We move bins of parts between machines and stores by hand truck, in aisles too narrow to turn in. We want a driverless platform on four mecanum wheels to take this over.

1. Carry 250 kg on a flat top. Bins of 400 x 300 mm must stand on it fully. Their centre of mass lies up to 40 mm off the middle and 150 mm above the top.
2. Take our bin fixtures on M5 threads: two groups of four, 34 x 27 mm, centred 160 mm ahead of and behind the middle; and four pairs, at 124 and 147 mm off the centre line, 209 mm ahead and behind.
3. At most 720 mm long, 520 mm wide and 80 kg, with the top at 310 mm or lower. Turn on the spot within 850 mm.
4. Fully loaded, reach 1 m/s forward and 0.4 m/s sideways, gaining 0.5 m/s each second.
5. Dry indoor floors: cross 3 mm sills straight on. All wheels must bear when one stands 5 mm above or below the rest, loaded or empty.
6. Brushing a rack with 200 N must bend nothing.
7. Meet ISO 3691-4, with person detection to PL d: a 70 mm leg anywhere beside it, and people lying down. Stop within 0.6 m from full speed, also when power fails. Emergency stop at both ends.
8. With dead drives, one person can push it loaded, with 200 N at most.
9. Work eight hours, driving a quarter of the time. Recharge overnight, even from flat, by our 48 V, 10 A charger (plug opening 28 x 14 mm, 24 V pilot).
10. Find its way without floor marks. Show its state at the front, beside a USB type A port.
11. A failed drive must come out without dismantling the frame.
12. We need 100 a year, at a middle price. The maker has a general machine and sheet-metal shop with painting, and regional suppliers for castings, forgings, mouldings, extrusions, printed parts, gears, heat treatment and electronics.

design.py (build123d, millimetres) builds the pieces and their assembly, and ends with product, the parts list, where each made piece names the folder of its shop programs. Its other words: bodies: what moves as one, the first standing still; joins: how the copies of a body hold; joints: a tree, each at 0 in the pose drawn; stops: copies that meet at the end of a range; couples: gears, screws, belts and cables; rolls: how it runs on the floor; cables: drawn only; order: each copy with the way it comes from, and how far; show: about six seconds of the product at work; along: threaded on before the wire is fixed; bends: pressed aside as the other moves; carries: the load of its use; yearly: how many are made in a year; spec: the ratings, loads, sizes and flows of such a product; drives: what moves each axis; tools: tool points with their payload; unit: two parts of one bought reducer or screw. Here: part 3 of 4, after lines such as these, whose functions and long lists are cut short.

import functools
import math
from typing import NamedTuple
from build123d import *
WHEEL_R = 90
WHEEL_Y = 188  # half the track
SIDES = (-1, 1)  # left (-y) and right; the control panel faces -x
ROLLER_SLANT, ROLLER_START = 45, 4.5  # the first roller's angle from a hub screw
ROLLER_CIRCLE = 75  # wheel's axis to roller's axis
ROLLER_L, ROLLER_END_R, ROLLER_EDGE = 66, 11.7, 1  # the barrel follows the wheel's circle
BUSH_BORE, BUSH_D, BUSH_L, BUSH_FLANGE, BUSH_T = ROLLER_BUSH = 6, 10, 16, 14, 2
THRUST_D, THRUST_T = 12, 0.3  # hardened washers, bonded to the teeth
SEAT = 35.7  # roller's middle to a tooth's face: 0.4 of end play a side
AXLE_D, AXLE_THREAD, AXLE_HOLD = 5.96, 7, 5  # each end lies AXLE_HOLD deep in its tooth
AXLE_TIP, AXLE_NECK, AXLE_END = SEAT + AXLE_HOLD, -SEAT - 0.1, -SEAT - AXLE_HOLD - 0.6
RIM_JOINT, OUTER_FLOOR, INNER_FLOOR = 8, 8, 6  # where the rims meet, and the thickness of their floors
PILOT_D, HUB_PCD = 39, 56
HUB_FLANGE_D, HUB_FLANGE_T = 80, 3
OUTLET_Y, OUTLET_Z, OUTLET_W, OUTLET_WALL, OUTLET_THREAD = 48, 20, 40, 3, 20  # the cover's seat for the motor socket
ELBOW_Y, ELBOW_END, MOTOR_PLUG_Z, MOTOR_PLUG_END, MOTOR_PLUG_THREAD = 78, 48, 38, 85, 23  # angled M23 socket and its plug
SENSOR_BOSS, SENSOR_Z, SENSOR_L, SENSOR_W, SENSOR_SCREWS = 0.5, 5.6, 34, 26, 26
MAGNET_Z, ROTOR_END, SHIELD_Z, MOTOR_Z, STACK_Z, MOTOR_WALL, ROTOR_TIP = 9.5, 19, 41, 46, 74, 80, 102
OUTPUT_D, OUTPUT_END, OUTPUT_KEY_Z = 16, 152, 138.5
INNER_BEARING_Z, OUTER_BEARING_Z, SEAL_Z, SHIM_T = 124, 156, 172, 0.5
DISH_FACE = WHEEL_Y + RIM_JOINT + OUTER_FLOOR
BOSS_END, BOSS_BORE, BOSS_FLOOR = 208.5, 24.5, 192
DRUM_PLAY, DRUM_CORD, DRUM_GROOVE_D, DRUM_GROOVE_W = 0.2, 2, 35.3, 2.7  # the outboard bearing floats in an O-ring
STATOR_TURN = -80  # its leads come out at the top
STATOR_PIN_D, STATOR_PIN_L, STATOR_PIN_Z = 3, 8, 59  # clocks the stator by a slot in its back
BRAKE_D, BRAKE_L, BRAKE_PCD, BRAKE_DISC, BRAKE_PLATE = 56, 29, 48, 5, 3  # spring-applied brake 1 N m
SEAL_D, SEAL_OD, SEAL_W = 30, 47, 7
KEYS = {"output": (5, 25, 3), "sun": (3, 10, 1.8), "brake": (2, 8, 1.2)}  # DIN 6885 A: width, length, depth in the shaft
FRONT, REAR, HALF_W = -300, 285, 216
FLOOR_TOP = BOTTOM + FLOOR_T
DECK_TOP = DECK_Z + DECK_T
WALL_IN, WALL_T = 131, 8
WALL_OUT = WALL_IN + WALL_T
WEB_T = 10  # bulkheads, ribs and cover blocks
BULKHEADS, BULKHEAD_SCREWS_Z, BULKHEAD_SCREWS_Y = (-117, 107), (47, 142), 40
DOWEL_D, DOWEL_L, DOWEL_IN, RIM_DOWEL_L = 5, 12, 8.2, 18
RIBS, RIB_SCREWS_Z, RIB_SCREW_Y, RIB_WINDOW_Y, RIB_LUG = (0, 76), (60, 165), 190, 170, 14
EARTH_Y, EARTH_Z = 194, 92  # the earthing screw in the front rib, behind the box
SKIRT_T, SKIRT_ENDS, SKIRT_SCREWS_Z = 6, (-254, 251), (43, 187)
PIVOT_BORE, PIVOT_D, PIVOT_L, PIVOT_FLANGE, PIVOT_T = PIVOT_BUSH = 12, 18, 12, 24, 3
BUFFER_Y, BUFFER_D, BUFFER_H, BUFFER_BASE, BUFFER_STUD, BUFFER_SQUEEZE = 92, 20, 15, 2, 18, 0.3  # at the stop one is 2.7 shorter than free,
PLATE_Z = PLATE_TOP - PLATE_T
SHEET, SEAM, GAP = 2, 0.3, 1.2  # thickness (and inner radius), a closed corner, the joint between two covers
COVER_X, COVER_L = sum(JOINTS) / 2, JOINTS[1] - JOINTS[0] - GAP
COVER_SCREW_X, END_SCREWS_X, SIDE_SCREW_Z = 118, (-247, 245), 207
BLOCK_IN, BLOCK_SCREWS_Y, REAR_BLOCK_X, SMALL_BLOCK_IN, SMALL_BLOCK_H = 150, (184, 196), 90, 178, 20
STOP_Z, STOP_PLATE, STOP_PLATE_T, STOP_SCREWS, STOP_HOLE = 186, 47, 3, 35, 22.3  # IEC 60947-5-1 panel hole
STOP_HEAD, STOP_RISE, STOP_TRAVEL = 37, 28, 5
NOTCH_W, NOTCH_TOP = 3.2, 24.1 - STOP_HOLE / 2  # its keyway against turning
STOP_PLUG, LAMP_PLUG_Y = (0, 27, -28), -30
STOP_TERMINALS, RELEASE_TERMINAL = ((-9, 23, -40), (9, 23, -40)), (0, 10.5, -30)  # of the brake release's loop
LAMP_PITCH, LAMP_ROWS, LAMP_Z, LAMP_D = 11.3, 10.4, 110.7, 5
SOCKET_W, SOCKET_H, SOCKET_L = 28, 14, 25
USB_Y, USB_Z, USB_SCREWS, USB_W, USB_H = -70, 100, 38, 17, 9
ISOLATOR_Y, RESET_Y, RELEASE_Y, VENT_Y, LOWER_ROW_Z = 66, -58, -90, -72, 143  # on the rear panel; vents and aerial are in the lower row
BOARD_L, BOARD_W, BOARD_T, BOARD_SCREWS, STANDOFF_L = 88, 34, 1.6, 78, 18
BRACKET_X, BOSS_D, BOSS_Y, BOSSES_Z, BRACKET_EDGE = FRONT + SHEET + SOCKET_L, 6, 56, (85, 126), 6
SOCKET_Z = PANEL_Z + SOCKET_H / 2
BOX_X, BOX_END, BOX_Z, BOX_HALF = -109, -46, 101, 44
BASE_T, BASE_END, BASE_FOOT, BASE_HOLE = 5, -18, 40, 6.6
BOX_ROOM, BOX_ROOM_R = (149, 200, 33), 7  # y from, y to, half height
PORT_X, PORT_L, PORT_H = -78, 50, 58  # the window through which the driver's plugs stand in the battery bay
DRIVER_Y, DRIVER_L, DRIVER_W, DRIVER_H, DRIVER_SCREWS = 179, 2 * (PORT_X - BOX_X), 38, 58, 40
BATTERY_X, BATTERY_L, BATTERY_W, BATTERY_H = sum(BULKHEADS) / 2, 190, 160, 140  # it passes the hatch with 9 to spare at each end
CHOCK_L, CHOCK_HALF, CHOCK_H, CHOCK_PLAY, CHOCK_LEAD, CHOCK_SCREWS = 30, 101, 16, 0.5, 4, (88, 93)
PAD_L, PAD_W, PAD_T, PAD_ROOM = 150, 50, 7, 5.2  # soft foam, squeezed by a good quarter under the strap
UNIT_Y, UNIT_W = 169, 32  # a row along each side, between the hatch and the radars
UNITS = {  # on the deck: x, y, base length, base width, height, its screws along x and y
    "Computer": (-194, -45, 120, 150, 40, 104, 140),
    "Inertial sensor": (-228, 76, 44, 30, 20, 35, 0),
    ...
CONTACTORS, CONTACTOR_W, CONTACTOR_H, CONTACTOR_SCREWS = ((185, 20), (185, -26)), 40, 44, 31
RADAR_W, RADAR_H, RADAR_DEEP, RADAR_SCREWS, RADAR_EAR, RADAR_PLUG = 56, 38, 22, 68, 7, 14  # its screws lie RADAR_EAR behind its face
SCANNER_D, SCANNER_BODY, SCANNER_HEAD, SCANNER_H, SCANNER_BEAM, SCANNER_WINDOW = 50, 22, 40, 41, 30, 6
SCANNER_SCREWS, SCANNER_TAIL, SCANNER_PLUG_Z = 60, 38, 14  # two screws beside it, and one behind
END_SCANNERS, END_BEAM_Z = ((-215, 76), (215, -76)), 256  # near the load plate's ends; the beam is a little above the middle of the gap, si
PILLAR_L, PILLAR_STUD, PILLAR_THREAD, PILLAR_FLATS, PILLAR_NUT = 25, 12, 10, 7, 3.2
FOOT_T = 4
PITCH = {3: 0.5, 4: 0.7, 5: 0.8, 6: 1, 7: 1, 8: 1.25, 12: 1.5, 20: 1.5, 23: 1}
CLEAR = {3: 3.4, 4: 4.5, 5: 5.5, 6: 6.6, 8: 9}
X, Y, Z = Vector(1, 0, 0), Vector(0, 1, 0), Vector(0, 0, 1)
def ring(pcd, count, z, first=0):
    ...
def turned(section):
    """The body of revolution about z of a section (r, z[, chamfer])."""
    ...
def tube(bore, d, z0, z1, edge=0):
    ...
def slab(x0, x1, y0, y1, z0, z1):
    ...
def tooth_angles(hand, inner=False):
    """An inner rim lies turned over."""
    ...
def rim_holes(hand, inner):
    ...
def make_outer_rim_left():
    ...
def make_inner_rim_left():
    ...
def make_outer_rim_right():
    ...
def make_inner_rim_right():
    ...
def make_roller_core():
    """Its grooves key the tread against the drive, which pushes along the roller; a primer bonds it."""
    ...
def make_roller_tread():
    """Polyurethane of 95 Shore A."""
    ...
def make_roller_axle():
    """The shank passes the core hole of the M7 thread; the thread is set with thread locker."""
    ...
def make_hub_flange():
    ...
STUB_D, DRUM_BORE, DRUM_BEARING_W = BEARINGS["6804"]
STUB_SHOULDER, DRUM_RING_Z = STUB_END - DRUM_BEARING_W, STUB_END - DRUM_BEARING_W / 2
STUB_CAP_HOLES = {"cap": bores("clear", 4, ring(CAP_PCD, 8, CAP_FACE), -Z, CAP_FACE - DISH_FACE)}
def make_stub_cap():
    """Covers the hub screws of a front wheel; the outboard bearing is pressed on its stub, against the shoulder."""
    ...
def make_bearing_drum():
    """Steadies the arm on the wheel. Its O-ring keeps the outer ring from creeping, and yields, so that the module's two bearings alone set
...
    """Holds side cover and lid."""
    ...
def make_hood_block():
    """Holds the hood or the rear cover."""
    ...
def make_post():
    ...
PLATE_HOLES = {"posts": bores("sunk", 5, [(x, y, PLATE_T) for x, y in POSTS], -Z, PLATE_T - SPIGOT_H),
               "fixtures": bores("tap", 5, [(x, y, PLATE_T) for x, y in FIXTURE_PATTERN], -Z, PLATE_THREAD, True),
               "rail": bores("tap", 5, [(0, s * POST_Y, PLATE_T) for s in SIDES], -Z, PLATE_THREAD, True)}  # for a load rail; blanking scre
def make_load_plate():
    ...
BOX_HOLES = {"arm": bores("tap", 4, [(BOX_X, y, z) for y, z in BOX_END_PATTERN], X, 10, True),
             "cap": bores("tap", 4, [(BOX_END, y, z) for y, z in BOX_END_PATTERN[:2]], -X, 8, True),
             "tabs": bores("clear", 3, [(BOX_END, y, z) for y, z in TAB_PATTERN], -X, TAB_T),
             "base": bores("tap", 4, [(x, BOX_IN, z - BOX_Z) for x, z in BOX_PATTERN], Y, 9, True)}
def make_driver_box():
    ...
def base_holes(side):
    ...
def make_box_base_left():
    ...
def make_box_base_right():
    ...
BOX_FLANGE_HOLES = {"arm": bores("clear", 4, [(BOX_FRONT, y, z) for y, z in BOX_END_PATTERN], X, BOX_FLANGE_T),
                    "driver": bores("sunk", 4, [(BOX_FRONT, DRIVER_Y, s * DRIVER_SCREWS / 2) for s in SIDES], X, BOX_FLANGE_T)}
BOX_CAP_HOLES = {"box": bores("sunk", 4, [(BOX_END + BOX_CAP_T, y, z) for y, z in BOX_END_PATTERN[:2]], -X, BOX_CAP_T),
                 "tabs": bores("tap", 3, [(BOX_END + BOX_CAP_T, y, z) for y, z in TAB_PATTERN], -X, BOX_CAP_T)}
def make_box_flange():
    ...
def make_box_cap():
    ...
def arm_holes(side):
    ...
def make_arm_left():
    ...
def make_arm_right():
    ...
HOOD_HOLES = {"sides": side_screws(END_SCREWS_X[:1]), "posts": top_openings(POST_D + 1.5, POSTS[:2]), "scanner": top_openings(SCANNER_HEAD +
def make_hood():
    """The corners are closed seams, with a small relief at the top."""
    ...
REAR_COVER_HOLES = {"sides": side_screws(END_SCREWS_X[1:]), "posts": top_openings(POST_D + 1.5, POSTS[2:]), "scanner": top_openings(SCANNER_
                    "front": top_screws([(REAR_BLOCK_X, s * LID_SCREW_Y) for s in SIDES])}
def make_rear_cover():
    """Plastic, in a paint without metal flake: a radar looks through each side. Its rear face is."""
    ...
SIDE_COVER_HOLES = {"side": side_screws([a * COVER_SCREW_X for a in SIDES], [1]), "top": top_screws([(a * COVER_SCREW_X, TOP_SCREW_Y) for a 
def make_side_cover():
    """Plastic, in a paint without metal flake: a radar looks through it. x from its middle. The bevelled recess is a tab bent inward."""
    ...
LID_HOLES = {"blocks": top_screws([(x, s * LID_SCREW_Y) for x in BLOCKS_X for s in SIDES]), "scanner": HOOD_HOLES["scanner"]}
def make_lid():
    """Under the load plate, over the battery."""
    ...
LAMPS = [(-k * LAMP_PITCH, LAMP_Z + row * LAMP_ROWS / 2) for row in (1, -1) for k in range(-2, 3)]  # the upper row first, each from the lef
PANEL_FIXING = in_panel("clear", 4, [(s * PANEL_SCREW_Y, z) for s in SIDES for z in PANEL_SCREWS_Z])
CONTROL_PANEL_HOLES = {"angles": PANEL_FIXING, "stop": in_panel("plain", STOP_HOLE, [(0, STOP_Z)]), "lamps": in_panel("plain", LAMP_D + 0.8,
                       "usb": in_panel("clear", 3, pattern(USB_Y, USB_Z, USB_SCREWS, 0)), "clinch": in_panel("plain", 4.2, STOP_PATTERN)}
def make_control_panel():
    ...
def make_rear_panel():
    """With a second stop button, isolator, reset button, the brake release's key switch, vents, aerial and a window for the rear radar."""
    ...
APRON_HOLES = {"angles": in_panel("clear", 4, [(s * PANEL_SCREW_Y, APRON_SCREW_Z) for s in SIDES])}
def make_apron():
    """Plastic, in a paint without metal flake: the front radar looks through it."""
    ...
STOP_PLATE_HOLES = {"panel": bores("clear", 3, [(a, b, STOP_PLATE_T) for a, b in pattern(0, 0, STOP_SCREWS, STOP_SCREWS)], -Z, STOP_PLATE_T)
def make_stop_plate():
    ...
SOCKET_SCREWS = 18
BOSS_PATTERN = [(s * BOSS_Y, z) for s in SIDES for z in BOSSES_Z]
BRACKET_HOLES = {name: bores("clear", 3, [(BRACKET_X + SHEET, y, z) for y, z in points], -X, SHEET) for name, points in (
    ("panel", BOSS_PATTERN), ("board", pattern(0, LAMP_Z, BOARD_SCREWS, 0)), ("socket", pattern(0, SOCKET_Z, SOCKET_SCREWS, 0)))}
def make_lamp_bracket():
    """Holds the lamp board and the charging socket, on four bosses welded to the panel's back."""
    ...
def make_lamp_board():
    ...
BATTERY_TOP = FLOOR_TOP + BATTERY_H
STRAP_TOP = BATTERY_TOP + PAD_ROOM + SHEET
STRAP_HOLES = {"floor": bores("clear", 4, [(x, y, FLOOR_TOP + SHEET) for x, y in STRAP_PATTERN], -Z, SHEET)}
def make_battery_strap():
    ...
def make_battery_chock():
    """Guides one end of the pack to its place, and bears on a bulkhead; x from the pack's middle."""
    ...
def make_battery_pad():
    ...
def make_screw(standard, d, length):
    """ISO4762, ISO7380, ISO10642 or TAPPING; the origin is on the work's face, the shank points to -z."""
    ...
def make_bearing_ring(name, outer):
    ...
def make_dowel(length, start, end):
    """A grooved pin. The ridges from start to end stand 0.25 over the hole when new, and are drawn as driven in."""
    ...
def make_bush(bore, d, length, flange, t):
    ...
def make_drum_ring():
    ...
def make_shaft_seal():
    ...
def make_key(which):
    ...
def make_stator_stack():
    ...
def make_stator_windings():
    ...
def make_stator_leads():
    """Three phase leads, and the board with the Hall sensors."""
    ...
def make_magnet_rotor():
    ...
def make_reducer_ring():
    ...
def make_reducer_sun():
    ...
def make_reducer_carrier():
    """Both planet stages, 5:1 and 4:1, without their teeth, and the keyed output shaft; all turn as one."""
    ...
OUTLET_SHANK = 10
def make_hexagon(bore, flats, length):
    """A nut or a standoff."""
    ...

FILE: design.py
def make_pillar():
    """Turned in or out of the deck until the scanner's beam is level, then locked by its nut."""
    with BuildPart() as pillar:
        add([make_hexagon(0, PILLAR_FLATS, PILLAR_L), tube(0, 4, -PILLAR_STUD, 0)])
        add(tube(0, 4, PILLAR_L - PILLAR_THREAD, PILLAR_L), mode=Mode.SUBTRACT)
    return pillar.part


def make_buffer():
    return turned(((0, BUFFER_BASE), (BUFFER_D / 2, BUFFER_BASE), (BUFFER_D / 2, BUFFER_H, 1), (0, BUFFER_H)))


def make_buffer_stud():
    return turned(((0, -BUFFER_STUD), (3, -BUFFER_STUD, 0.6), (3, 0), (BUFFER_D / 2, 0), (BUFFER_D / 2, BUFFER_BASE), (0, BUFFER_BASE)))


def make_clinch_nut():
    return turned(((1.5, -0.9), (2.1, -0.9), (2.1, 0), (3.15, 0), (3.15, 1.5), (1.5, 1.5)))


def make_lamp():
    with BuildPart() as lamp:
        Cylinder(LAMP_D / 2, 8.6, align=(Align.CENTER, Align.CENTER, Align.MIN))
        fillet(lamp.edges().sort_by(Axis.Z)[-1], 2.4)
        add(tube(0, 5.8, 0, 1))
        with GridLocations(2.54, 0, 2, 1):
            Box(0.5, 0.5, 4, align=(Align.CENTER, Align.CENTER, Align.MAX))
    return lamp.part


STOP_BACK = -STOP_PLATE_T - SHEET  # the stop button's parts have z = 0 on the yellow plate


def keyed(body, depth):
    """With the lug that lies in the keyway of a 22 mm panel hole."""
    with BuildPart() as part:
        add([body, slab(0.15 - NOTCH_W / 2, NOTCH_W / 2 - 0.15, 10, NOTCH_TOP - 0.3, 0.2 - depth, 0)])
    return part.part


def make_stop_body():
    return keyed(turned(((9.2, -14), (11, -14), (11, 0), (14, 0), (14, 12), (8, 12), (8, 10), (9.2, 10))), STOP_PLATE_T)


def make_stop_head():
    with BuildPart() as head:
        add(turned(((0, 8), (9, 8), (9, 10), (7.9, 10), (7.9, 12 + STOP_TRAVEL), (14.3, 12 + STOP_TRAVEL), (14.3, 8), (15.8, 8), (16.2, 18), (STOP_HEAD / 2, 18), (STOP_HEAD / 2, STOP_RISE), (0, STOP_RISE))))
        fillet(head.edges().filter_by(GeomType.CIRCLE).group_by(SortBy.RADIUS)[-1], 2)
        add(tube(21, 23, STOP_RISE - 0.5, STOP_RISE), mode=Mode.SUBTRACT)
    return head.part

def make_ring_nut(thread, d):
    return tube(thread, d, -6, 0, 0.5)


def terminal(x, y, z):
    return slab(x - 2.5, x + 2.5, 0, y, z - 2.5, z + 2.5)


def make_stop_contacts():
    """Two opening contacts go by the plug to the safety controller; the third lies between the terminals."""
    with BuildPart() as contacts:
        add([slab(-15, 15, -19, 19, -44, -14), slab(-5, 5, 19, STOP_PLUG[1], STOP_PLUG[2] - 5, STOP_PLUG[2] + 5), *[terminal(*end) for end in STOP_TERMINALS]])
    return contacts.part


def make_reset_button():
    return turned(((0, -35), (9, -35), (9, -14), (11, -14), (11, 0), (14.5, 0), (14.5, 3, 1), (10, 3), (10, 5, 0.8), (0, 5)))


def make_release_switch():
    """A lock with its key out: nothing stands proud that a knock could turn."""
    with BuildPart() as switch:
        add([keyed(make_reset_button(), SHEET), terminal(*RELEASE_TERMINAL)])
        with BuildSketch(Plane.XY.offset(5)):
            Rectangle(2.4, 8)
        extrude(amount=-18, mode=Mode.SUBTRACT)
    return switch.part


def make_aerial():
    return turned(((0, -15), (6, -15), (6, 0), (22, 0), (20, 9, 2), (0, 9)))


def make_isolator_knob():
    with BuildPart() as knob:
        add(keyed(turned(((0, -12), (11, -12), (11, 0), (17, 0), (17, 4, 1), (0, 4))), SHEET))
        with BuildSketch(Plane.XY.offset(4)):
            SlotOverall(32, 8, rotation=90)
        extrude(amount=12)
    return knob.part


def make_isolator_switch():
    with BuildPart() as switch:
        add([slab(-23, 23, -23, 23, -42, -12), tube(22, 32, -12, -SHEET)])
        with Locations(*[(s * POWER_Y, POWER_Z - STOP_Z, 0) for s in SIDES]):
            add(tube(0, 9, -50, -42))
    return switch.part


USB_ANCHOR = (-7.8, 7.8, -4, 4, -9.5, -9)  # the shell's back, round which the socket is moulded


def make_usb_socket():
    """Type A, for a panel; z = 0 on the panel's back."""
    with BuildPart() as socket:
        with BuildSketch():
            SlotOverall(USB_SCREWS + 10, 13)
        extrude(amount=-5)
        add([slab(-10, 10, -6.5, 6.5, -22, 0), slab(-4, 4, 0, 12, -18, -10)])
        add([slab(-6.6, 6.6, -2.9, 2.9, -9, 0), slab(*USB_ANCHOR)], mode=Mode.SUBTRACT)
        add(slab(-5.5, 5.5, 0.1, 1.9, -9.5, 0.5))
        with GridLocations(USB_SCREWS, 0, 2, 1):
            Hole(1.5)
    return socket.part


def make_usb_shell():
    with BuildPart() as shell:
        with BuildSketch(Plane.XY.offset(-9)):
            RectangleRounded(13.2, 5.8, 0.6)
        extrude(amount=10.5)
        add(slab(*USB_ANCHOR))
        add(slab(-6.25, 6.25, -2.56, 2.56, -10, 2), mode=Mode.SUBTRACT)  # USB type A opening, 12.5 x 5.12
    return shell.part


def make_charging_socket():
    """z = 0 on its back, which is screwed to the bracket."""
    w, h = SOCKET_W / 2 + 1, SOCKET_H / 2
    with BuildPart() as socket:
        add([slab(-w, w, -h, h + 1, 0, SOCKET_L), slab(-w - 6, -w, -5, 5, 2, 19)])
        add(slab(1.5 - w, w - 1.5, 1 - h, h - 0.3, SOCKET_L - 14, SOCKET_L), mode=Mode.SUBTRACT)
        with GridLocations(12, 0, 2, 1):
            add(tube(3, 6, SOCKET_L - 14, SOCKET_L - 5))  # sleeves of the two poles
        with GridLocations(0, 6, 1, 2):
            add(tube(1.2, 2.6, SOCKET_L - 14, SOCKET_L - 8))  # the pilot's contacts, which bring the charger's 24 V to the relay, are shorter: they close last and open first
        with GridLocations(SOCKET_SCREWS, 0, 2, 1):
            add(tube(0, 3, 0, 7), mode=Mode.SUBTRACT)
    return socket.part


# Keyed plugs on the electronic units: where each cable leaves (x, y, z in the vehicle), and which way.
# Plugs are 9 across and stand 16 or more apart. The leads lie at three levels, so that they cross without touching.
PLUG_L, POWER_Y, POWER_Z, POLES_Z = 8, 11, 204, (220, 232)
LOW, MID, HIGH = 208, 218, 228
TOP = END_BEAM_Z - SCANNER_BEAM + SCANNER_PLUG_Z
STRIP_Y, COMPUTER_FACES, PLUG_PITCH = UNIT_Y - UNIT_W / 2 - PLUG_L, (-256, -132), 16
DRIVER_PITCH, DRIVER_ROWS, DRIVER_LANES, DRIVER_ELBOW = 30, (14, -16), (117, 103), 13  # the motors' plugs above, supply and control below
PLUGS = {
    "Computer": {**{name: ((COMPUTER_FACES[1], y, MID), X) for name, y in (("front scanner", 5), ("power", -20), ("aerial", -45), ("rear scanner", -68), ("left scanner", -104))},
                 "usb": ((COMPUTER_FACES[0], USB_Y, MID), -X), "lamps": ((COMPUTER_FACES[0], -50, LOW), -X),
                 "inertial": ((-196, 28, LOW), Y), "right scanner": ((-160, 28, MID), Y), "safety": ((-190, -118, LOW), -Y)},
    "Inertial sensor": {"data": ((-228, 99, LOW), Y)},
    "Safety controller": {name: ((PORT_X + DRIVER_PITCH / 2 + PLUG_PITCH * column, -STRIP_Y, z), Y) for z, names in (
        (HIGH, ("front left radar", "front stop", "release", "front right radar", "right driver", "reset", "rear radar", "rear stop", "reserve")),
        (LOW, ("computer", "charge", "power", "left driver", "front radar", "rear right radar", "contactor 1", "contactor 2", "rear left radar"))) for column, name in enumerate(names, -3)},
    "Reserve pack": {"safety": ((130, -STRIP_Y, HIGH), Y), "switch": ((170, -STRIP_Y, MID), Y)},
    "Charge relay": {name: ((x, STRIP_Y, z), -Y) for name, x, z in (("coil", -111, HIGH), ("in", -92, HIGH), ("out", -73, HIGH), ("mirror", -111, LOW))},
    "Converter": {"in": ((26, STRIP_Y, LOW), -Y), "safety": ((-34, STRIP_Y, LOW), -Y), "computer": ((-4, STRIP_Y, MID), -Y)},
    "Fuse block": {"converter": ((112, STRIP_Y, LOW), -Y), "drives": ((132, STRIP_Y, sum(POLES_Z) / 2), -Y), "minus": ((154, STRIP_Y, POWER_Z), -Y), "plus": ((176, STRIP_Y, POWER_Z), -Y)}}
UNIT_INSET = {name: (6, 10) if name == "Computer" else (9, 0) for name in UNITS}
BATTERY_POLES, CHARGE_PLUG = [(88, ISOLATOR_Y - POWER_Y + offset, POWER_Z) for offset in (0, 16)], (-73, 78, BATTERY_TOP + 10)


def plug(end, way, w=9, h=9):
    with BuildPart() as body:
        with BuildSketch(Plane(end, x_dir=way.cross(Z), z_dir=-way)):
            RectangleRounded(w, h, 1.5)
        extrude(amount=PLUG_L + 1)
    return body.part


def make_unit(name):
    """A ribbed case on a base plate, with its plugs."""
    x, y, length, width, height, screws_x, screws_y = UNITS[name]
    a, b = length / 2 - UNIT_INSET[name][0], width / 2 - UNIT_INSET[name][1]
    with BuildPart() as unit:
        add([slab(-length / 2, length / 2, -width / 2, width / 2, 0, FOOT_T), slab(-a, a, -b, b, 0, height)])
        with Locations((0, 0, height)):
            with GridLocations(10, 0, int(a / 5) - 1, 1):
                Box(4, 2 * b - 8, 4, mode=Mode.SUBTRACT)
        add([plug(Vector(end) - Vector(x, y, DECK_TOP), way, h=22 if port == "drives" else 9) for port, (end, way) in PLUGS[name].items()])
        with Locations(*pattern(0, 0, screws_x, screws_y)):
            Hole(CLEAR[4] / 2)
    return unit.part


SCANNER_PLUG = Vector(-SCANNER_D / 2 - PLUG_L, 0, SCANNER_PLUG_Z)


def make_scanner():
    """For navigation. It looks along +x, and stands on z = 0."""
    with BuildPart() as scanner:
        add([tube(0, SCANNER_D, 0, SCANNER_BODY), tube(0, SCANNER_HEAD, SCANNER_BODY - 2, SCANNER_H, 1), plug(SCANNER_PLUG, -X)])
        add(tube(SCANNER_HEAD - 1, SCANNER_D, SCANNER_BEAM - SCANNER_WINDOW / 2, SCANNER_BEAM + SCANNER_WINDOW / 2), mode=Mode.SUBTRACT)
        with BuildSketch():
            for ear in SCANNER_EARS:
                SlotCenterPoint(ear.position / 2, ear.position, 10)
        extrude(amount=FOOT_T)
        with Locations(*SCANNER_EARS):
            Hole(CLEAR[4] / 2)
    return scanner.part


def make_radar():
    """It looks along +x from its face at x = 0, and stands on z = 0."""
    ear = RADAR_SCREWS / 2 + 6
    with BuildPart() as radar:
        with BuildSketch(Plane.YZ):
            RectangleRounded(RADAR_W, RADAR_H, 2, align=(Align.CENTER, Align.MIN))
        extrude(amount=-RADAR_DEEP)
        add([slab(-RADAR_DEEP, -SHEET - 0.5, -ear, ear, 0, FOOT_T), plug(Vector(-RADAR_DEEP - PLUG_L, 0, RADAR_PLUG), -X)])
        with Locations(*RADAR_EARS):
            Hole(CLEAR[4] / 2)
    return radar.part


CONTACTOR_PLUG = 15 + PLUG_L


def make_contactor():
    w = CONTACTOR_W / 2
    with BuildPart() as contactor:
        add([slab(-w, w, -w, w, 0, FOOT_T), tube(0, 34, 0, CONTACTOR_H, 1)])
        add([plug(way * CONTACTOR_PLUG + Z * (z - DECK_TOP), way, 9, height) for way, z, height in ((X, sum(POLES_Z) / 2, 22), (-X, sum(POLES_Z) / 2, 22), (-X, LOW, 8))])
        with Locations(*[(s * CONTACTOR_SCREWS / 2, s * CONTACTOR_SCREWS / 2) for s in SIDES]):
            Hole(CLEAR[4] / 2)
    return contactor.part


DRIVER_THREADS = [(Vector(a * DRIVER_L / 2, DRIVER_Y, s * DRIVER_SCREWS / 2), X * -a) for a in SIDES for s in SIDES]


def make_driver():
    """x and z from the middle of its window. Its nose reaches through the wall, where four angled plugs stand free, with 14 between them. Either end can lie on the flange."""
    with BuildPart() as driver:
        add(slab(-DRIVER_L / 2, DRIVER_L / 2, DRIVER_Y - DRIVER_W / 2, DRIVER_Y + DRIVER_W / 2, -DRIVER_H / 2, DRIVER_H / 2))
        with BuildSketch(Plane.XZ.offset(-WALL_IN)):
            RectangleRounded(PORT_L - 2, PORT_H - 2, BOX_ROOM_R - 1)
        extrude(amount=WALL_IN - DRIVER_Y)
        for z, lane in zip(DRIVER_ROWS, DRIVER_LANES):
            with Locations(*[(a * DRIVER_PITCH / 2, lane, z) for a in SIDES]):
                add([tube(0, 16, -7, WALL_IN - lane, 1).rotate(Axis.X, -90), tube(0, 13, 0, DRIVER_ELBOW, 0.5)])
        with Locations(*[Plane(mouth, z_dir=way) for mouth, way in DRIVER_THREADS]):
            add(tube(0, 4, 0, 8), mode=Mode.SUBTRACT)
    return driver.part


def make_battery():
    """With two handles, a power plug and a charge plug."""
    with BuildPart() as battery:
        with BuildSketch():
            RectangleRounded(BATTERY_L, BATTERY_W, 8)
        extrude(amount=BATTERY_H)
        with BuildSketch(*[Plane.YZ.offset(a * 50) for a in SIDES]):
            with Locations((0, BATTERY_H)):
                RectangleRounded(96, 60, 12)
                RectangleRounded(80, 44, 5, mode=Mode.SUBTRACT)
        extrude(amount=5, both=True)
        (x, y0, z), (_, y1, _) = BATTERY_POLES
        add(slab(x - BATTERY_X - 16, x - BATTERY_X, y0 - 7, y1 + 7, BATTERY_H - 1, z - FLOOR_TOP + 7))
        x, y = CHARGE_PLUG[0] - BATTERY_X, CHARGE_PLUG[1]
        add(slab(x - 8, x + 8, y - 20, y, BATTERY_H - 1, BATTERY_H + 16))
    return battery.part


# ================================================================ places
CORNERS = [(x, s) for x in AXLES for s in SIDES]
CORNER_NAMES = ["front left", "front right", "rear left", "rear right"]
MODULES = [Location(Plane((x, 0, WHEEL_R), x_dir=X * -s, z_dir=Y * s)) for x, s in CORNERS]
# Each side has one hand of wheel. The four roller directions still span drive, crab and spin; swapping the rear wheels puts like hands on the diagonals.
HANDS = [-s for _, s in CORNERS]
WHEEL_TURNS = (45, 225, 150, 30)
SHAFTS = [module * Rot(0, 0, turn) for module, turn in zip(MODULES, WHEEL_TURNS)]
WHEELS = [shaft * Pos(0, 0, WHEEL_Y) for shaft in SHAFTS]
OVER = Rot(180, 0, 0)
ROLLER_PLACES = [wheel * Rot(0, 0, angle) * Pos(ROLLER_CIRCLE, 0, 0) * Rot(-hand * ROLLER_SLANT, 0, 0) for wheel, hand in zip(WHEELS, HANDS) for angle in tooth_angles(hand)]
STATORS = [module * Rot(0, 0, STATOR_TURN) * Pos(0, 0, STACK_Z) * OVER for module in MODULES]
BRAKES = [module * Pos(0, 0, SHIELD_Z) * OVER for module in MODULES]
TO_SIDE = {-1: Rot(0, 0, 180), 1: Location()}
BOXES = [Pos(0, 0, BOX_Z) * OVER, Pos(0, 0, BOX_Z)]
ENDS = [Pos(FRONT, 0, 0), Pos(REAR, 0, 0) * Rot(0, 0, 180)]
ANGLES = [Pos(FRONT + SHEET, s * WALL_IN, ANGLE_MIDDLE) * turn for s, turn in zip(SIDES, (Location(), OVER))]
IN_WALLS, DRIVERS = [Pos(0, s * WALL_Y, 0) for s in SIDES], [Pos(PORT_X, 0, BOX_Z) * TO_SIDE[s] for s in SIDES]
TAIL, BEAM_PLACES = Pos(TAIL_X, 0, 0), [Pos(x, 0, 0) * TO_SIDE[-a] for x, a in zip(BEAMS, SIDES)]
BULKHEAD_PLACES, RIB_PLACES = [Pos(x, 0, 0) for x in BULKHEADS], [Pos(x, 0, 0) * TO_SIDE[s] for s in SIDES for x in RIBS]
SIDE_COVERS = [Pos(COVER_X, 0, 0) * TO_SIDE[s] for s in SIDES]


def facing(x, y, z, way):
    """Upright on an end of the vehicle; way is -1 at the front."""
    return Location(Plane((x, y, z), x_dir=Y * way, z_dir=X * way))


STOPS = [facing(end + way * STOP_PLATE_T, 0, STOP_Z, way) for end, way in ((FRONT, -1), (REAR, 1))]
USB = facing(FRONT + SHEET, USB_Y, USB_Z, -1)
LAMP_BOARD = facing(BRACKET_X - STANDOFF_L, 0, LAMP_Z, -1)
LAMP_FACE = BRACKET_X - STANDOFF_L - BOARD_T
LAMP_COLOURS = ["Green"] * 3 + ["Clear"] * 3 + ["Blue"] * 3 + ["Clear"]
ISOLATOR_PLACE, RESET_PLACE, RELEASE_PLACE = (facing(REAR, y, STOP_Z, 1) for y in (ISOLATOR_Y, RESET_Y, RELEASE_Y))
AERIAL_PLACE = facing(REAR, ISOLATOR_Y, LOWER_ROW_Z, 1)
BEHIND_PANEL = Pos(0, 0, -SHEET)


def within(outer, inner):
    return [a * b for a in outer for b in inner]


def up(*heights):
    return [Pos(0, 0, z) for z in heights]


def mouths(holes):
    return [hole.mouth for hole in holes]


def far_ends(holes):
    """For screws that come from the other side."""
    return [Location(Plane(hole.at + hole.along * hole.depth, z_dir=hole.along)) for hole in holes]


def on_walls(holes, outside):
    return [Location(Plane((h.at.X, s * (WALL_OUT if outside else WALL_IN), h.at.Z), z_dir=Y * (s if outside else -s))) for s in SIDES for h in holes]


def lamp_places(colour):
    return [facing(LAMP_FACE, y, z, -1) for (y, z), c in zip(LAMPS, LAMP_COLOURS) if c == colour]


DOWELLED = (("Bulkhead", BULKHEAD_PLACES, BULKHEAD_HOLES), ("Rib", RIB_PLACES, RIB_HOLES), ("Tail plate", [TAIL], TAIL_HOLES),
            ("Buffer beam", BEAM_PLACES[:1], BEAM_HOLES), ("Cradle beam", BEAM_PLACES[1:], BEAM_HOLES))
BUFFERS = within(BEAM_PLACES[:1], mouths(BUFFER_BEAM_HOLES["buffers"]))
PILLARS = within(SCANNERS[:2], SCANNER_EARS)
FRAME_DOWELS = [place * mouth * Pos(0, 0, -DOWEL_IN) for _, places, table in DOWELLED for place in places for mouth in mouths(table["dowels"])]
PIVOT_BUSHES = [BULKHEAD_PLACES[1] * BULKHEAD_HOLES["pivot"][0].mouth, TAIL * TAIL_HOLES["pivot"][0].mouth]
BASES = [Pos(0, s * (WALL_OUT + BASE_T / 2), 0) for s in SIDES]
BASE_SEATS = [base * mouth for base, s in zip(BASES, SIDES) for mouth in mouths(base_holes(s)["wall"])]
HUB_RING = [Pos(p) for p in ring(HUB_PCD, 6, DISH_FACE)]
# The screws of wheels, modules, arms and frame go in with medium thread locker.
SCREWS = {  # standard, diameter, length, places
    "Rim screw": ("ISO10642", 4, 12, within([w * OVER for w in WHEELS], mouths(rim_holes(1, True)["ties"]))),
    "Front hub screw": ("ISO4762", 5, 20, within(SHAFTS[:2], HUB_RING)),
    "Rear hub screw": ("ISO4762", 5, 25, within(within(SHAFTS[2:], up(HUB_FLANGE_T)), HUB_RING)),
    "Stub cap screw": ("ISO4762", 4, 16, within(SHAFTS[:2], mouths(STUB_CAP_HOLES["cap"]))),
    "Centre screw": ("ISO4762", 6, 55, within(SHAFTS, up(BOSS_FLOOR + 1.6))),
    "Reducer screw": ("ISO4762", 5, 50, within(MODULES, mouths(MOTOR_HOUSING_HOLES["gear"]))),
    "Brake screw": ("ISO4762", 3, 35, within(BRAKES, [Pos(p) for p in ring(BRAKE_PCD, 3, BRAKE_L, 90)])),
    "Shield screw": ("ISO4762", 3, 12, within(MODULES, mouths(END_SHIELD_HOLES["housing"]))),
    "Motor cover screw": ("ISO4762", 3, 8, within(MODULES, mouths(MOTOR_COVER_HOLES["shield"]))),
    "Encoder screw": ("TAPPING", 2.2, 6.5, within(MODULES, [Pos(p) for p in ring(SENSOR_SCREWS, 2, SENSOR_Z + BOARD_T)])),
    "Module screw": ("ISO4762", 6, 16, within(MODULES, [Pos(p + Z * WALL_OUT) for p in MOUNT_PATTERN])),
    "Floor screw": ("ISO10642", 4, 12, mouths(FLOOR_HOLES["frame"])),
    "Pan screw": ("ISO10642", 4, 12, [mouth for table in PAN_HOLES for mouth in mouths(table["frame"])]),
    "Deck screw": ("ISO4762", 4, 16, far_ends(DECK_HOLES["frame"])),
    "Bulkhead screw": ("ISO4762", 5, 20, on_walls(WALL_HOLES["bulkheads"], True)),
    "Tail screw": ("ISO7380", 5, 20, on_walls(WALL_HOLES["tail"], True)),
    "Cradle screw": ("ISO7380", 5, 20, on_walls(CHEEK_HOLES["beams"], True)),
    "Rib screw": ("ISO4762", 5, 20, on_walls(WALL_HOLES["ribs"], False)),
    "Earth screw": ("ISO7380", 4, 8, [Location(Plane((RIBS[0] - WEB_T / 2, s * EARTH_Y, EARTH_Z), z_dir=-X)) for s in SIDES]),
    "Angle screw": ("ISO4762", 4, 10, within(ANGLES, mouths(ANGLE_HOLES["wall"]))),
    "Side plate screw": ("ISO10642", 4, 12, [Pos(0, s * (HALF_W - SKIRT_T / 2), 0) * m for s in SIDES for m in mouths(side_plate_holes(s)["ribs"])]),
    "Box screw": ("ISO10642", 4, 12, [base * mouth for base, s in zip(BASES, SIDES) for mouth in mouths(base_holes(s)["box"])]),
    "Base screw": ("ISO4762", 5, 12, within(BASE_SEATS, up(1))),
    "Arm screw": ("ISO10642", 4, 20, [m for s in SIDES for m in mouths(arm_holes(s)["box"])]),
    "Drum screw": ("ISO10642", 4, 12, [m for s in SIDES for m in mouths(arm_holes(s)["drum"])]),
    "Driver screw": ("ISO10642", 4, 12, within(BOXES, mouths(BOX_FLANGE_HOLES["driver"]))),
    "Box cap screw": ("ISO10642", 4, 16, within(BOXES, mouths(BOX_CAP_HOLES["box"]))),
    "Corner screw": ("ISO4762", 3, 10, within(BOXES, far_ends(BOX_HOLES["tabs"]))),
    "Block screw": ("ISO10642", 4, 16, mouths(DECK_HOLES["blocks"])),
    "Trim screw": ("TAPPING", 2.9, 16, far_ends(DECK_HOLES["trims"])),
    "Post screw": ("ISO10642", 8, 25, mouths(DECK_HOLES["posts"])),
    "Plate screw": ("ISO10642", 5, 25, within(up(PLATE_Z), mouths(PLATE_HOLES["posts"]))),
    "Blanking screw": ("ISO10642", 5, 12, within(up(PLATE_Z), mouths(PLATE_HOLES["rail"]))),
    "Unit screw": ("ISO4762", 4, 10, [Pos(x, y, DECK_TOP + FOOT_T) for x, y in UNIT_PATTERN]),
    "Strap screw": ("ISO7380", 4, 6, mouths(STRAP_HOLES["floor"])),
    "Chock screw": ("ISO4762", 4, 20, [Pos(x, y, FLOOR_TOP + CHOCK_H) for x, y in CHOCK_PATTERN]),
    "Radar screw": ("ISO4762", 4, 8, within(within(RADARS, up(FOOT_T)), RADAR_EARS)),
    "Scanner screw": ("ISO4762", 4, 10, within(within(SCANNERS, up(FOOT_T)), SCANNER_EARS)),
    "Bracket screw": ("ISO7380", 3, 8, mouths(BRACKET_HOLES["panel"])),
    "Socket screw": ("ISO7380", 3, 8, mouths(BRACKET_HOLES["board"] + BRACKET_HOLES["socket"])),
    "Board screw": ("ISO7380", 3, 8, [LAMP_BOARD * Pos(s * BOARD_SCREWS / 2, 0, BOARD_T) for s in SIDES]),
    "Stop plate screw": ("ISO7380", 3, 8, within(within(STOPS, up(-STOP_PLATE_T)), mouths(STOP_PLATE_HOLES["panel"]))),
    "USB screw": ("ISO7380", 3, 8, within(ENDS[:1], mouths(CONTROL_PANEL_HOLES["usb"]))),
    "Panel screw": ("ISO7380", 4, 8, within(ENDS, mouths(PANEL_FIXING + APRON_HOLES["angles"]))),
    "Side screw": ("ISO7380", 4, 10, [*mouths(HOOD_HOLES["sides"] + REAR_COVER_HOLES["sides"]), *within(SIDE_COVERS, mouths(SIDE_COVER_HOLES["side"]))]),
    "Top screw": ("ISO10642", 3, 10, [*mouths(LID_HOLES["blocks"] + REAR_COVER_HOLES["front"]), *within(SIDE_COVERS, mouths(SIDE_COVER_HOLES["top"]))])}


def at(piece, places):
    return [place * piece for place in places]


def screws(name):
    return at(make_screw(*SCREWS[name][:3]), SCREWS[name][3])


def unit(name):
    return Pos(*UNITS[name][:2], DECK_TOP) * make_unit(name)


# ================================================================ parts list
TEAL, GREY, DARK, RIM_GREY = "#1f6277 paint", "#717174 paint", "#3a3b3e paint", "#6b7273 paint"
AL, SHEET_AL = "aluminium 6061-T6", "aluminium 5052-H32"
MADE = {
    "Floor": (AL, DARK), "Wall": (AL, DARK), "Bulkhead": (AL, "aluminium"), "Rib": (AL, DARK), "Deck": (AL, GREY), "Side plate left": (AL, GREY), "Side plate right": (AL, GREY),
    "Corner trim left": ("PA12", GREY), "Corner trim right": ("PA12", GREY), "Panel angle": ("aluminium 6063-T6", "aluminium"), "Cover block": (AL, "aluminium"), "Hood block": (AL, "aluminium"),
    "Post": ("free-cutting steel 11SMnPb30", "blackened steel"), "Load plate": (AL, "#8a8a8d anodised aluminium"),
    "Hood": (SHEET_AL, TEAL), "Side cover": ("ABS", TEAL), "Lid": (SHEET_AL, TEAL), "Rear cover": ("ABS", TEAL), "Control panel": (SHEET_AL, TEAL), "Rear panel": (SHEET_AL, TEAL),
    "Apron": ("ABS", TEAL), "Stop plate": (SHEET_AL, "#e6c419 paint"), "Lamp bracket": (SHEET_AL, "aluminium"), "Lamp board": ("FR4", "green"),
    "Battery strap": (SHEET_AL, "aluminium"), "Battery pad": ("foam", "black rubber"),
    "Front pan": (AL, DARK), "Rear pan": (AL, DARK), "Notch guard": ("PA12", "black plastic"), "Port guard": ("PA12", "black plastic"), "Box base left": (AL, DARK), "Box base right": (AL, DARK),
    "Arm left": ("mild steel S235", GREY), "Arm right": ("mild steel S235", GREY), "Driver box": (AL, GREY), "Box flange": (AL, GREY), "Box cap": (AL, GREY),
    "Bearing drum": (AL, "#1b1c1e anodised aluminium"), "Stub cap": ("aluminium 7075-T6", "#3d4445 anodised aluminium"), "Hub flange": (AL, "#76807f anodised aluminium"),
    "Outer rim left": ("aluminium A356", RIM_GREY), "Inner rim left": ("aluminium A356", RIM_GREY), "Outer rim right": ("aluminium A356", RIM_GREY), "Inner rim right": ("aluminium A356", RIM_GREY),
    "Roller core": (AL, "grey paint"), "Roller tread": ("TPU", "#232426 rubber"), "Roller axle": ("alloy steel 42CrMo4", "steel"),
    "Wheel shaft": ("steel C45", "steel"), "Bearing spacer": ("free-cutting steel 11SMnPb30", "steel"), "Axle housing": (AL, "aluminium"), "Motor housing": (AL, "aluminium"),
    "Rotor shaft": ("steel C45", "steel"), "End shield": ("steel C45", "steel"), "Motor cover": ("PA12", "black plastic"), "Encoder board": ("FR4", "green"),
    "Magnet holder": (AL, "aluminium"), "Cradle cheek": (AL, DARK), "Cradle beam": (AL, "aluminium"), "Tail plate": (AL, "aluminium"), "Trunnion": ("alloy steel 42CrMo4", "steel"),
    "Battery chock": ("PA12", "black plastic"), "Buffer beam": (AL, "aluminium")}


def bought(name, material, finish, grams, *threads):
    return {"bought": name, "material": material, "finish": finish, "grams": grams} | ({"threads": list(threads)} if threads else {})


def thread(male, d, start, end, pitch=None):
    return {"male": male, "d": d, "pitch": pitch or PITCH[d], "from": list(start), "to": list(end)}


MOTOR = "frameless torque motor 70 x 18, bore 40, 1.25 N m, Hall sensors, slot in the stator's back"
BRAKE = "spring-applied brake 1 N m, 24 V, bore 8, 56 x 29"
REDUCER = "planetary reducer set 20:1, two stages, 104 x 36, 35 N m, greased"
STOP_BUTTON = "emergency stop button 22 mm, 37 mm head, twist release, 3 NC"
ISOLATOR = "battery isolator switch 22 mm, 60 V 80 A"
RESET = "push button 22 mm, blue, 1 NO, 24 V"
RELEASE = "key switch 22 mm, hold-to-run with spring return, key free at rest only, 1 NO + 1 NC, 24 V 3 A"

BUFFER = f"cylindrical buffer {BUFFER_D} x {BUFFER_H}, polyurethane 80 Shore A, 400 N/mm, stud M6 x {BUFFER_STUD}"
MOTOR_SOCKET = "angled hybrid motor socket M23, 3 power poles 60 V 28 A and 10 signal poles, keyed, M20 shank"
AERIAL = "WLAN puck aerial 2.4 and 5 GHz, M12 stud"
USB_PORT = "USB type A panel socket, screws 38 apart"
NUT_22, NUT_12 = (thread(False, d, (0, 0, -6), (0, 0, 0), 1.5) for d in (22, 12))
PIECES = {name: {"folder": name.lower().replace(" ", "_"), "material": material, "finish": finish} for name, (material, finish) in MADE.items()} | {
    "Stop button body": bought(STOP_BUTTON, "pa6", "#e6c419 plastic", 14, thread(True, 22, (0, 0, -13), (0, 0, -STOP_PLATE_T), 1.5)),
    "Stop button head": bought(STOP_BUTTON, "pa6", "#cf2a2a plastic", 14),
    "Stop button nut": bought(STOP_BUTTON, "pa6", "grey plastic", 4, NUT_22),
    "Stop button contacts": bought(STOP_BUTTON, "pa6", "grey plastic", 40),
    "Clinch nut": {"bought": "CLINCH M3"},
    "USB socket": bought(USB_PORT, "pvc", "black plastic", 12, *[thread(False, 3, (s * USB_SCREWS / 2, 0, 0), (s * USB_SCREWS / 2, 0, -5)) for s in SIDES]),
    "USB shell": bought(USB_PORT, "steel", "nickel", 1),
    "Charging socket": bought("keyed charging socket, finger-safe, 2 poles 60 V 15 A and 2 pilot contacts 24 V 1 A", "pa6", "black plastic", 16, *[thread(False, 3, (s * SOCKET_SCREWS / 2, 0, 0), (s * SOCKET_SCREWS / 2, 0, 7)) for s in SIDES]),
    "Standoff": bought(f"hexagon standoff M3 x {STANDOFF_L}, female-female, 5.5 across flats, brass", "brass", "brass", 3.2, *[thread(False, 3, (0, 0, z), (0, 0, STANDOFF_L / 2)) for z in (0, STANDOFF_L)]),
    "Scanner pillar": bought(f"hexagon standoff M4 x {PILLAR_L}, male-female, stud {PILLAR_STUD}, {PILLAR_FLATS} across flats, steel", "steel", "zinc steel", 8.5,
                             thread(True, 4, (0, 0, -PILLAR_STUD), (0, 0, 0)), thread(False, 4, (0, 0, PILLAR_L), (0, 0, PILLAR_L - PILLAR_THREAD))),
    "Pillar nut": {"bought": "ISO4032 M4", "finish": "zinc steel"},
    "Buffer": bought(BUFFER, "rubber", "black rubber", 5), "Buffer stud": bought(BUFFER, "steel", "zinc steel", 8, thread(True, 6, (0, 0, -BUFFER_STUD), (0, 0, 0))),
    "Panel boss": bought(f"tapped weld stud ISO13918 IT, {BOSS_D} x {SOCKET_L}, M3, for capacitor discharge", "aluminium 5754", "aluminium", 1.7, thread(False, 3, (0, 0, 0), (0, 0, 8))),
    "Green lamp": {"bought": "LED 5", "finish": "#4df06a plastic"}, "Blue lamp": {"bought": "LED 5", "finish": "#58b4ff plastic"}, "Clear lamp": {"bought": "LED 5", "finish": "#c9d0d4 plastic"},
    "Isolator knob": bought(ISOLATOR, "pa6", "black plastic", 20, thread(True, 22, (0, 0, -12), (0, 0, -SHEET), 1.5)),
    "Isolator switch": bought(ISOLATOR, "pa6", "grey plastic", 124, thread(False, 22, (0, 0, -12), (0, 0, -SHEET), 1.5)),
    "Reset button": bought(RESET, "pa6", "blue plastic", 20, thread(True, 22, (0, 0, -13), (0, 0, -0.5), 1.5)), "Reset button nut": bought(RESET, "pa6", "grey plastic", 4, NUT_22),
    "Brake release": bought(RELEASE, "zinc", "nickel", 60, thread(True, 22, (0, 0, -13), (0, 0, -SHEET), 1.5)), "Brake release nut": bought(RELEASE, "pa6", "grey plastic", 4, NUT_22),
    "Aerial": bought(AERIAL, "ABS", "black plastic", 25, thread(True, 12, (0, 0, -14), (0, 0, -0.5))), "Aerial nut": bought(AERIAL, "brass", "nickel", 7, NUT_12),
    "Battery": bought("lithium-ion battery pack 48 V 25 Ah, with handles, protection and balancing board, thermistor, 80 A fuse, and a charge port of its own that wakes it, with a 15 A fuse", "lithium-ion cells in a case", "#27456e plastic", 7800),
    "Computer": bought("fanless navigation computer 24 V 25 W, with WLAN, CAN and four powered Ethernet ports", "aluminium", "#2a2b2d anodised aluminium", 750),
    "Inertial sensor": bought("inertial sensor, six axes, USB 5 V", "aluminium", "orange paint", 25),
    "Safety controller": bought("safety controller 24 V 5 W, two channels, PL d, with delayed outputs and CANopen Safety", "PC-ABS", "yellow plastic", 320),
    "Safety radar": bought("safety radar 60 GHz, PL d, 140 degrees, 4 m, switched fields, two outputs, 24 V 3 W", "PBT", "black plastic", 70),
    "Reserve pack": bought("reserve battery 24 V 1 Ah, lithium-ion, with charger, protection, thermistor and 3 A fuse", "lithium-ion cells in a case", "#27456e plastic", 300),
    "Charge relay": bought("DC charge relay, 2 poles, 60 V 20 A, coil 24 V 2 W, with mirror contact", "PBT", "black plastic", 110),
    "Converter": bought("DC-DC converter 48 V to 24 V 150 W, isolated, with fused outputs", "aluminium", "aluminium", 240),
    "Fuse block": bought("fuse block 58 V with negative bus, fuses 50 A and 5 A", "PBT", "black plastic", 130),
    "Contactor": bought("DC contactor, 2 poles, 60 V 80 A, coil 24 V 2 W, with two mirror contacts", "PBT", "black plastic", 150),
    "Laser scanner": bought(f"navigation laser scanner, set to 110 degrees, window {SCANNER_WINDOW} and beam 3 high, power over Ethernet 3 W, {SCANNER_D} x {SCANNER_H}", "PC", "black plastic", 110),
    "Servo driver": bought("two-channel servo driver 48 V, 2 x 10 A, 25 A peak, inrush limiter, CANopen Safety, safe stop 1, safely limited speed, safe torque off, brake outputs 24 V with release input and buffered off-delay",
                           "aluminium", "#2a2b2d anodised aluminium", 380, *[thread(False, 4, mouth, mouth + way * 8) for mouth, way in DRIVER_THREADS]),
    **{f"{name} bearing {part}": {"bought": f"BEARING {size}"} for name, size in (("Outboard", 6804), ("Wheel", 6205), ("Front rotor", 6900), ("Rear rotor", 6900)) for part in ("outer", "inner")},  # all sealed, 2RS
    "Rim dowel": bought(f"grooved pin ISO8742 {DOWEL_D} x {RIM_DOWEL_L}, centre grooves", "steel", "bright steel", 2.7),
    "Frame dowel": bought(f"grooved pin ISO8745 {DOWEL_D} x {DOWEL_L}, half-length grooves", "steel", "bright steel", 1.8),
    "Wave washer": bought("wave spring washer for a 22 mm bearing, 21.6 x 17.8 x 0.3, 30 N", "spring steel", "bright steel", 0.28) | {"flexible": True},
    "Bearing shim": bought("shim ring DIN988 42 x 52 x 0.5", "spring steel", "bright steel", 2.9),
    "Base washer": {"bought": "ISO7089 M5", "finish": "stainless steel"},
    "Roller bush": bought("flanged sintered bush 6 x 10 x 16, flange 14 x 2", "sintered iron SINT-A10, oil-soaked", "bright steel", 6),
    "Pivot bush": bought("flanged sintered bush 12 x 18 x 12, flange 24 x 3", "sintered bronze SINT-A50, oil-soaked", "bronze", 15),
    "Drum ring": {"bought": f"ORING {DRUM_BORE}x{DRUM_CORD}"}, "Stator pin": {"bought": f"ISO2338 {STATOR_PIN_D}x{STATOR_PIN_L}"},
    "Thrust washer": bought("shim ring DIN988 6 x 12 x 0.3, hardened", "spring steel", "bright steel", 0.2),
    "Centre washer": bought("large or penny washer ISO7093 M6, 18 x 1.6, zinc steel", "steel", "zinc steel", 2.8),
    "Shaft seal": bought("rotary shaft seal 30 x 47 x 7, type AS, nbr", "rubber", "black rubber", 15.8),
    "Reducer ring": bought(REDUCER, "steel", "blackened steel", 1190), "Reducer sun": bought(REDUCER, "hardened steel", "steel", 19),
    "Reducer carrier": bought(REDUCER, "hardened steel", "steel", 540, thread(False, 6, (0, 0, OUTPUT_END), (0, 0, OUTPUT_END - 18))),
    **{f"{which.title()} key": bought(f"parallel key DIN6885 A {w} x {w} x {length}, steel C45", "steel C45", "bright steel", round(w * w * length * 0.0075, 2)) for which, (w, length, _) in KEYS.items()},
    "Stator stack": bought(MOTOR, "laminated silicon steel", "steel", 160.6), "Stator windings": bought(MOTOR, "copper, potted", "copper", 110),
    "Stator leads": bought(MOTOR, "copper wire in ptfe, glass-epoxy board", "green", 2.9), "Magnet rotor": bought(MOTOR, "steel ring with neodymium magnets", "nickel", 112.5),
    "Brake body": bought(BRAKE, "mild steel S235", "zinc steel", 305), "Brake disc": bought(BRAKE, "steel hub, aluminium disc with linings", "black linings", 25),
    "Encoder magnet": {"bought": "MAGNET 6x3"},  # magnetised across its diameter
    "Motor socket": bought(MOTOR_SOCKET, "zinc", "nickel", 85, thread(True, OUTLET_THREAD, (0, OUTLET_Y - OUTLET_SHANK, OUTLET_Z), (0, OUTLET_Y, OUTLET_Z)),
                           thread(True, MOTOR_PLUG_THREAD, (0, ELBOW_Y, MOTOR_PLUG_Z), (0, ELBOW_Y, ELBOW_END))),
    "Motor plug": bought("hybrid motor plug M23, 3 power and 10 signal poles, keyed, for a cable of 9 to 11", "zinc", "nickel", 70, thread(False, MOTOR_PLUG_THREAD, (0, 0, MOTOR_PLUG_Z + 1), (0, 0, ELBOW_END))),
    "Lead grommet": bought("sleeve grommet 2.5 x 4.5 x 6.5, silicone", "silicone", "white rubber", 0.11),
    "Socket nut": bought("lock nut M20 x 1.5, 24 across flats", "brass", "nickel", 6, thread(False, OUTLET_THREAD, (0, 0, 0), (0, 0, 4))),
    **{name: {"bought": f"{standard} {'' if standard == 'TAPPING' else 'M'}{d}x{length}", "finish": "stainless steel"} for name, (standard, d, length, _) in SCREWS.items()}}
PIECES["Roller axle"]["threads"] = [thread(True, AXLE_THREAD, (0, 0, AXLE_END), (0, 0, AXLE_NECK))]
for side_name, rim_hand in (("left", 1), ("right", -1)):
    PIECES[f"Inner rim {side_name}"]["threads"] = [thread(False, AXLE_THREAD, h.at, h.at + h.along * h.depth) for h in rim_holes(rim_hand, True)["axles"]]


if __name__ == "__main__":
    assembly = Compound(children=[
        Location() * make_floor(),  # Floor-1
        Location() * make_front_pan(),  # Front pan-1
        Location() * make_rear_pan(),  # Rear pan-1
        *at(make_wall(), IN_WALLS),  # Wall
        *at(make_bulkhead(), BULKHEAD_PLACES),  # Bulkhead
        *at(make_notch_guard(), within(BULKHEAD_PLACES, TO_SIDE.values())),  # Notch guard
        *at(make_port_guard(), within(on_walls(WALL_HOLES["scanner"], False), [OVER])),  # Port guard
        TAIL * make_tail_plate(),  # Tail plate-1
        *at(make_bush(*PIVOT_BUSH), PIVOT_BUSHES),  # Pivot bush
        BEAM_PLACES[0] * make_buffer_beam(),  # Buffer beam-1
        BEAM_PLACES[1] * make_cradle_beam(),  # Cradle beam-1
        *at(make_buffer(), BUFFERS),  # Buffer
        *at(make_buffer_stud(), BUFFERS),  # Buffer stud
        *at(make_cradle_cheek(), IN_WALLS),  # Cradle cheek
        *at(make_trunnion(), within(BEAM_PLACES, mouths(BEAM_HOLES["pivot"]))),  # Trunnion
        *at(make_rib(), RIB_PLACES),  # Rib
        *at(make_dowel(DOWEL_L, 1, DOWEL_L / 2), FRAME_DOWELS),  # Frame dowel
        Location() * make_deck(),  # Deck-1
        Pos(0, SKIRT_T / 2 - HALF_W, 0) * make_side_plate_left(),  # Side plate left-1
        Pos(0, HALF_W - SKIRT_T / 2, 0) * make_side_plate_right(),  # Side plate right-1
        Location() * make_corner_trim_left(),  # Corner trim left-1
        Location() * make_corner_trim_right(),  # Corner trim right-1
        *at(make_panel_angle(), ANGLES),  # Panel angle
        *at(make_cover_block(), [Pos(x, 0, 0) * TO_SIDE[s] for x in (*BLOCKS_X, REAR_BLOCK_X) for s in SIDES]),  # Cover block
        *at(make_hood_block(), [Pos(x, 0, 0) * TO_SIDE[s] for x in END_SCREWS_X for s in SIDES]),  # Hood block
        *at(make_post(), [Pos(x, y, DECK_TOP) for x, y in POSTS]),  # Post
        Pos(0, 0, PLATE_Z) * make_load_plate(),  # Load plate-1
        Location() * make_hood(),  # Hood-1
        *at(make_side_cover(), SIDE_COVERS),  # Side cover
        Location() * make_lid(),  # Lid-1
        Location() * make_rear_cover(),  # Rear cover-1
        ENDS[0] * make_control_panel(),  # Control panel-1
        ENDS[1] * make_rear_panel(),  # Rear panel-1
        *at(make_apron(), ENDS),  # Apron
        *at(make_stop_plate(), within(STOPS, up(-STOP_PLATE_T))),  # Stop plate
        *at(make_stop_body(), STOPS),  # Stop button body
        *at(make_stop_head(), STOPS),  # Stop button head
        *at(make_ring_nut(22, 29), within(STOPS, up(STOP_BACK))),  # Stop button nut
        *at(make_stop_contacts(), STOPS),  # Stop button contacts
        *at(make_clinch_nut(), within(ENDS, far_ends(CONTROL_PANEL_HOLES["clinch"]))),  # Clinch nut
        *at(turned(((1.5, 0), (BOSS_D / 2, 0, 0.3), (BOSS_D / 2, SOCKET_L), (0, SOCKET_L), (0, 8), (1.5, 8))), [facing(BRACKET_X, y, z, -1) for y, z in BOSS_PATTERN]),  # Panel boss
        USB * make_usb_socket(),  # USB socket-1
        USB * make_usb_shell(),  # USB shell-1
        Location() * make_lamp_bracket(),  # Lamp bracket-1
        facing(BRACKET_X, 0, SOCKET_Z, -1) * make_charging_socket(),  # Charging socket-1
        *at(make_hexagon(3, 5.5, STANDOFF_L), [facing(BRACKET_X, s * BOARD_SCREWS / 2, LAMP_Z, -1) for s in SIDES]),  # Standoff
        LAMP_BOARD * make_lamp_board(),  # Lamp board-1
        *at(make_lamp(), lamp_places("Green")),  # Green lamp
        *at(make_lamp(), lamp_places("Blue")),  # Blue lamp
        *at(make_lamp(), lamp_places("Clear")),  # Clear lamp
        ISOLATOR_PLACE * make_isolator_knob(),  # Isolator knob-1
        ISOLATOR_PLACE * make_isolator_switch(),  # Isolator switch-1
        RESET_PLACE * make_reset_button(),  # Reset button-1
        RESET_PLACE * BEHIND_PANEL * make_ring_nut(22, 29),  # Reset button nut-1
        RELEASE_PLACE * make_release_switch(),  # Brake release-1
        RELEASE_PLACE * BEHIND_PANEL * make_ring_nut(22, 29),  # Brake release nut-1
        AERIAL_PLACE * make_aerial(),  # Aerial-1
        AERIAL_PLACE * BEHIND_PANEL * make_ring_nut(12, 19),  # Aerial nut-1
        *at(make_radar(), RADARS),  # Safety radar
        *at(make_battery_chock(), [Pos(BATTERY_X, 0, FLOOR_TOP) * TO_SIDE[a] for a in SIDES]),  # Battery chock
        Pos(BATTERY_X, 0, FLOOR_TOP) * make_battery(),  # Battery-1
        Location() * make_battery_strap(),  # Battery strap-1
        Pos(BATTERY_X, 0, STRAP_TOP - SHEET - PAD_T) * make_battery_pad(),  # Battery pad-1
        unit("Computer"),  # Computer-1
        unit("Inertial sensor"),  # Inertial sensor-1
        unit("Safety controller"),  # Safety controller-1
        unit("Reserve pack"),  # Reserve pack-1
        unit("Charge relay"),  # Charge relay-1
        unit("Converter"),  # Converter-1
        unit("Fuse block"),  # Fuse block-1
        *at(make_contactor(), [Pos(x, y, DECK_TOP) for x, y in CONTACTORS]),  # Contactor
        *at(make_scanner(), SCANNERS),  # Laser scanner
        *at(make_pillar(), within(PILLARS, up(-PILLAR_L))),  # Scanner pillar
        *at(make_hexagon(4, PILLAR_FLATS, PILLAR_NUT), within(PILLARS, up(DECK_TOP + SCANNER_BEAM - END_BEAM_Z))),  # Pillar nut
        Location() * make_arm_left(),  # Arm left-1
        Location() * make_arm_right(),  # Arm right-1
        BASES[0] * make_box_base_left(),  # Box base left-1
        BASES[1] * make_box_base_right(),  # Box base right-1
        *at(tube(5.3, 10, 0, 1), BASE_SEATS),  # Base washer
        *at(make_driver_box(), BOXES),  # Driver box
        *at(make_box_flange(), BOXES),  # Box flange
        *at(make_box_cap(), BOXES),  # Box cap
        *at(make_driver(), DRIVERS),  # Servo driver
        *at(make_bearing_drum(), MODULES[:2]),  # Bearing drum
        *at(make_drum_ring(), within(MODULES[:2], up(DRUM_RING_Z))),  # Drum ring
        *at(make_bearing_ring("6804", True), within(MODULES[:2], up(STUB_SHOULDER))),  # Outboard bearing outer
        *at(make_bearing_ring("6804", False), within(MODULES[:2], up(STUB_SHOULDER))),  # Outboard bearing inner
        *at(make_stub_cap(), SHAFTS[:2]),  # Stub cap
        *at(make_hub_flange(), within(SHAFTS[2:], up(DISH_FACE))),  # Hub flange
        *at(make_outer_rim_left(), WHEELS[::2]),  # Outer rim left
        *at(make_inner_rim_left(), within(WHEELS[::2], [OVER])),  # Inner rim left
        *at(make_outer_rim_right(), WHEELS[1::2]),  # Outer rim right
        *at(make_inner_rim_right(), within(WHEELS[1::2], [OVER])),  # Inner rim right
        *at(make_dowel(RIM_DOWEL_L, RIM_DOWEL_L / 3, 2 * RIM_DOWEL_L / 3), within(WHEELS, [Pos(p) for p in ring(HUB_PCD, 1, RIM_JOINT - (INNER_FLOOR + RIM_DOWEL_L) / 2, 90)])),  # Rim dowel
        *at(make_roller_core(), ROLLER_PLACES),  # Roller core
        *at(make_roller_tread(), ROLLER_PLACES),  # Roller tread
        *at(make_bush(*ROLLER_BUSH), within(ROLLER_PLACES, [turn * Pos(0, 0, ROLLER_L / 2) for turn in (Location(), OVER)])),  # Roller bush
        *at(tube(BUSH_BORE + 0.1, THRUST_D, 0, THRUST_T), within(ROLLER_PLACES, up(SEAT - THRUST_T, -SEAT))),  # Thrust washer
        *at(make_roller_axle(), ROLLER_PLACES),  # Roller axle
        *at(make_wheel_shaft(), SHAFTS),  # Wheel shaft
        *at(tube(6.4, 18, 0, 1.6), within(SHAFTS, up(BOSS_FLOOR))),  # Centre washer
        *at(make_bearing_spacer(), SHAFTS),  # Bearing spacer
        *at(make_bearing_ring("6205", True), within(MODULES, up(OUTER_BEARING_Z, INNER_BEARING_Z))),  # Wheel bearing outer
        *at(make_bearing_ring("6205", False), within(MODULES, up(OUTER_BEARING_Z, INNER_BEARING_Z))),  # Wheel bearing inner
        *at(tube(42, AXLE_BORE - 0.1, 0, SHIM_T), within(MODULES, up(SHOULDER_Z))),  # Bearing shim
        *at(make_shaft_seal(), within(MODULES, [Pos(0, 0, SEAL_Z + SEAL_W) * OVER])),  # Shaft seal
        *at(make_axle_housing(), MODULES),  # Axle housing
        *at(make_reducer_ring(), MODULES),  # Reducer ring
        *at(make_reducer_sun(), MODULES),  # Reducer sun
        *at(make_reducer_carrier(), SHAFTS),  # Reducer carrier
        *at(make_key("output"), within(SHAFTS, [key_place("output", OUTPUT_D, OUTPUT_KEY_Z)])),  # Output key
        *at(make_motor_housing(), MODULES),  # Motor housing
        *at(make_stator_stack(), STATORS),  # Stator stack
        *at(make_stator_windings(), STATORS),  # Stator windings
        *at(make_stator_leads(), STATORS),  # Stator leads
        *at(tube(0, STATOR_PIN_D, 0, STATOR_PIN_L, 0.3), within(MODULES, [MOTOR_HOUSING_HOLES["pin"][0].mouth * OVER])),  # Stator pin
        *at(make_magnet_rotor(), STATORS),  # Magnet rotor
        *at(make_rotor_shaft(), MODULES),  # Rotor shaft
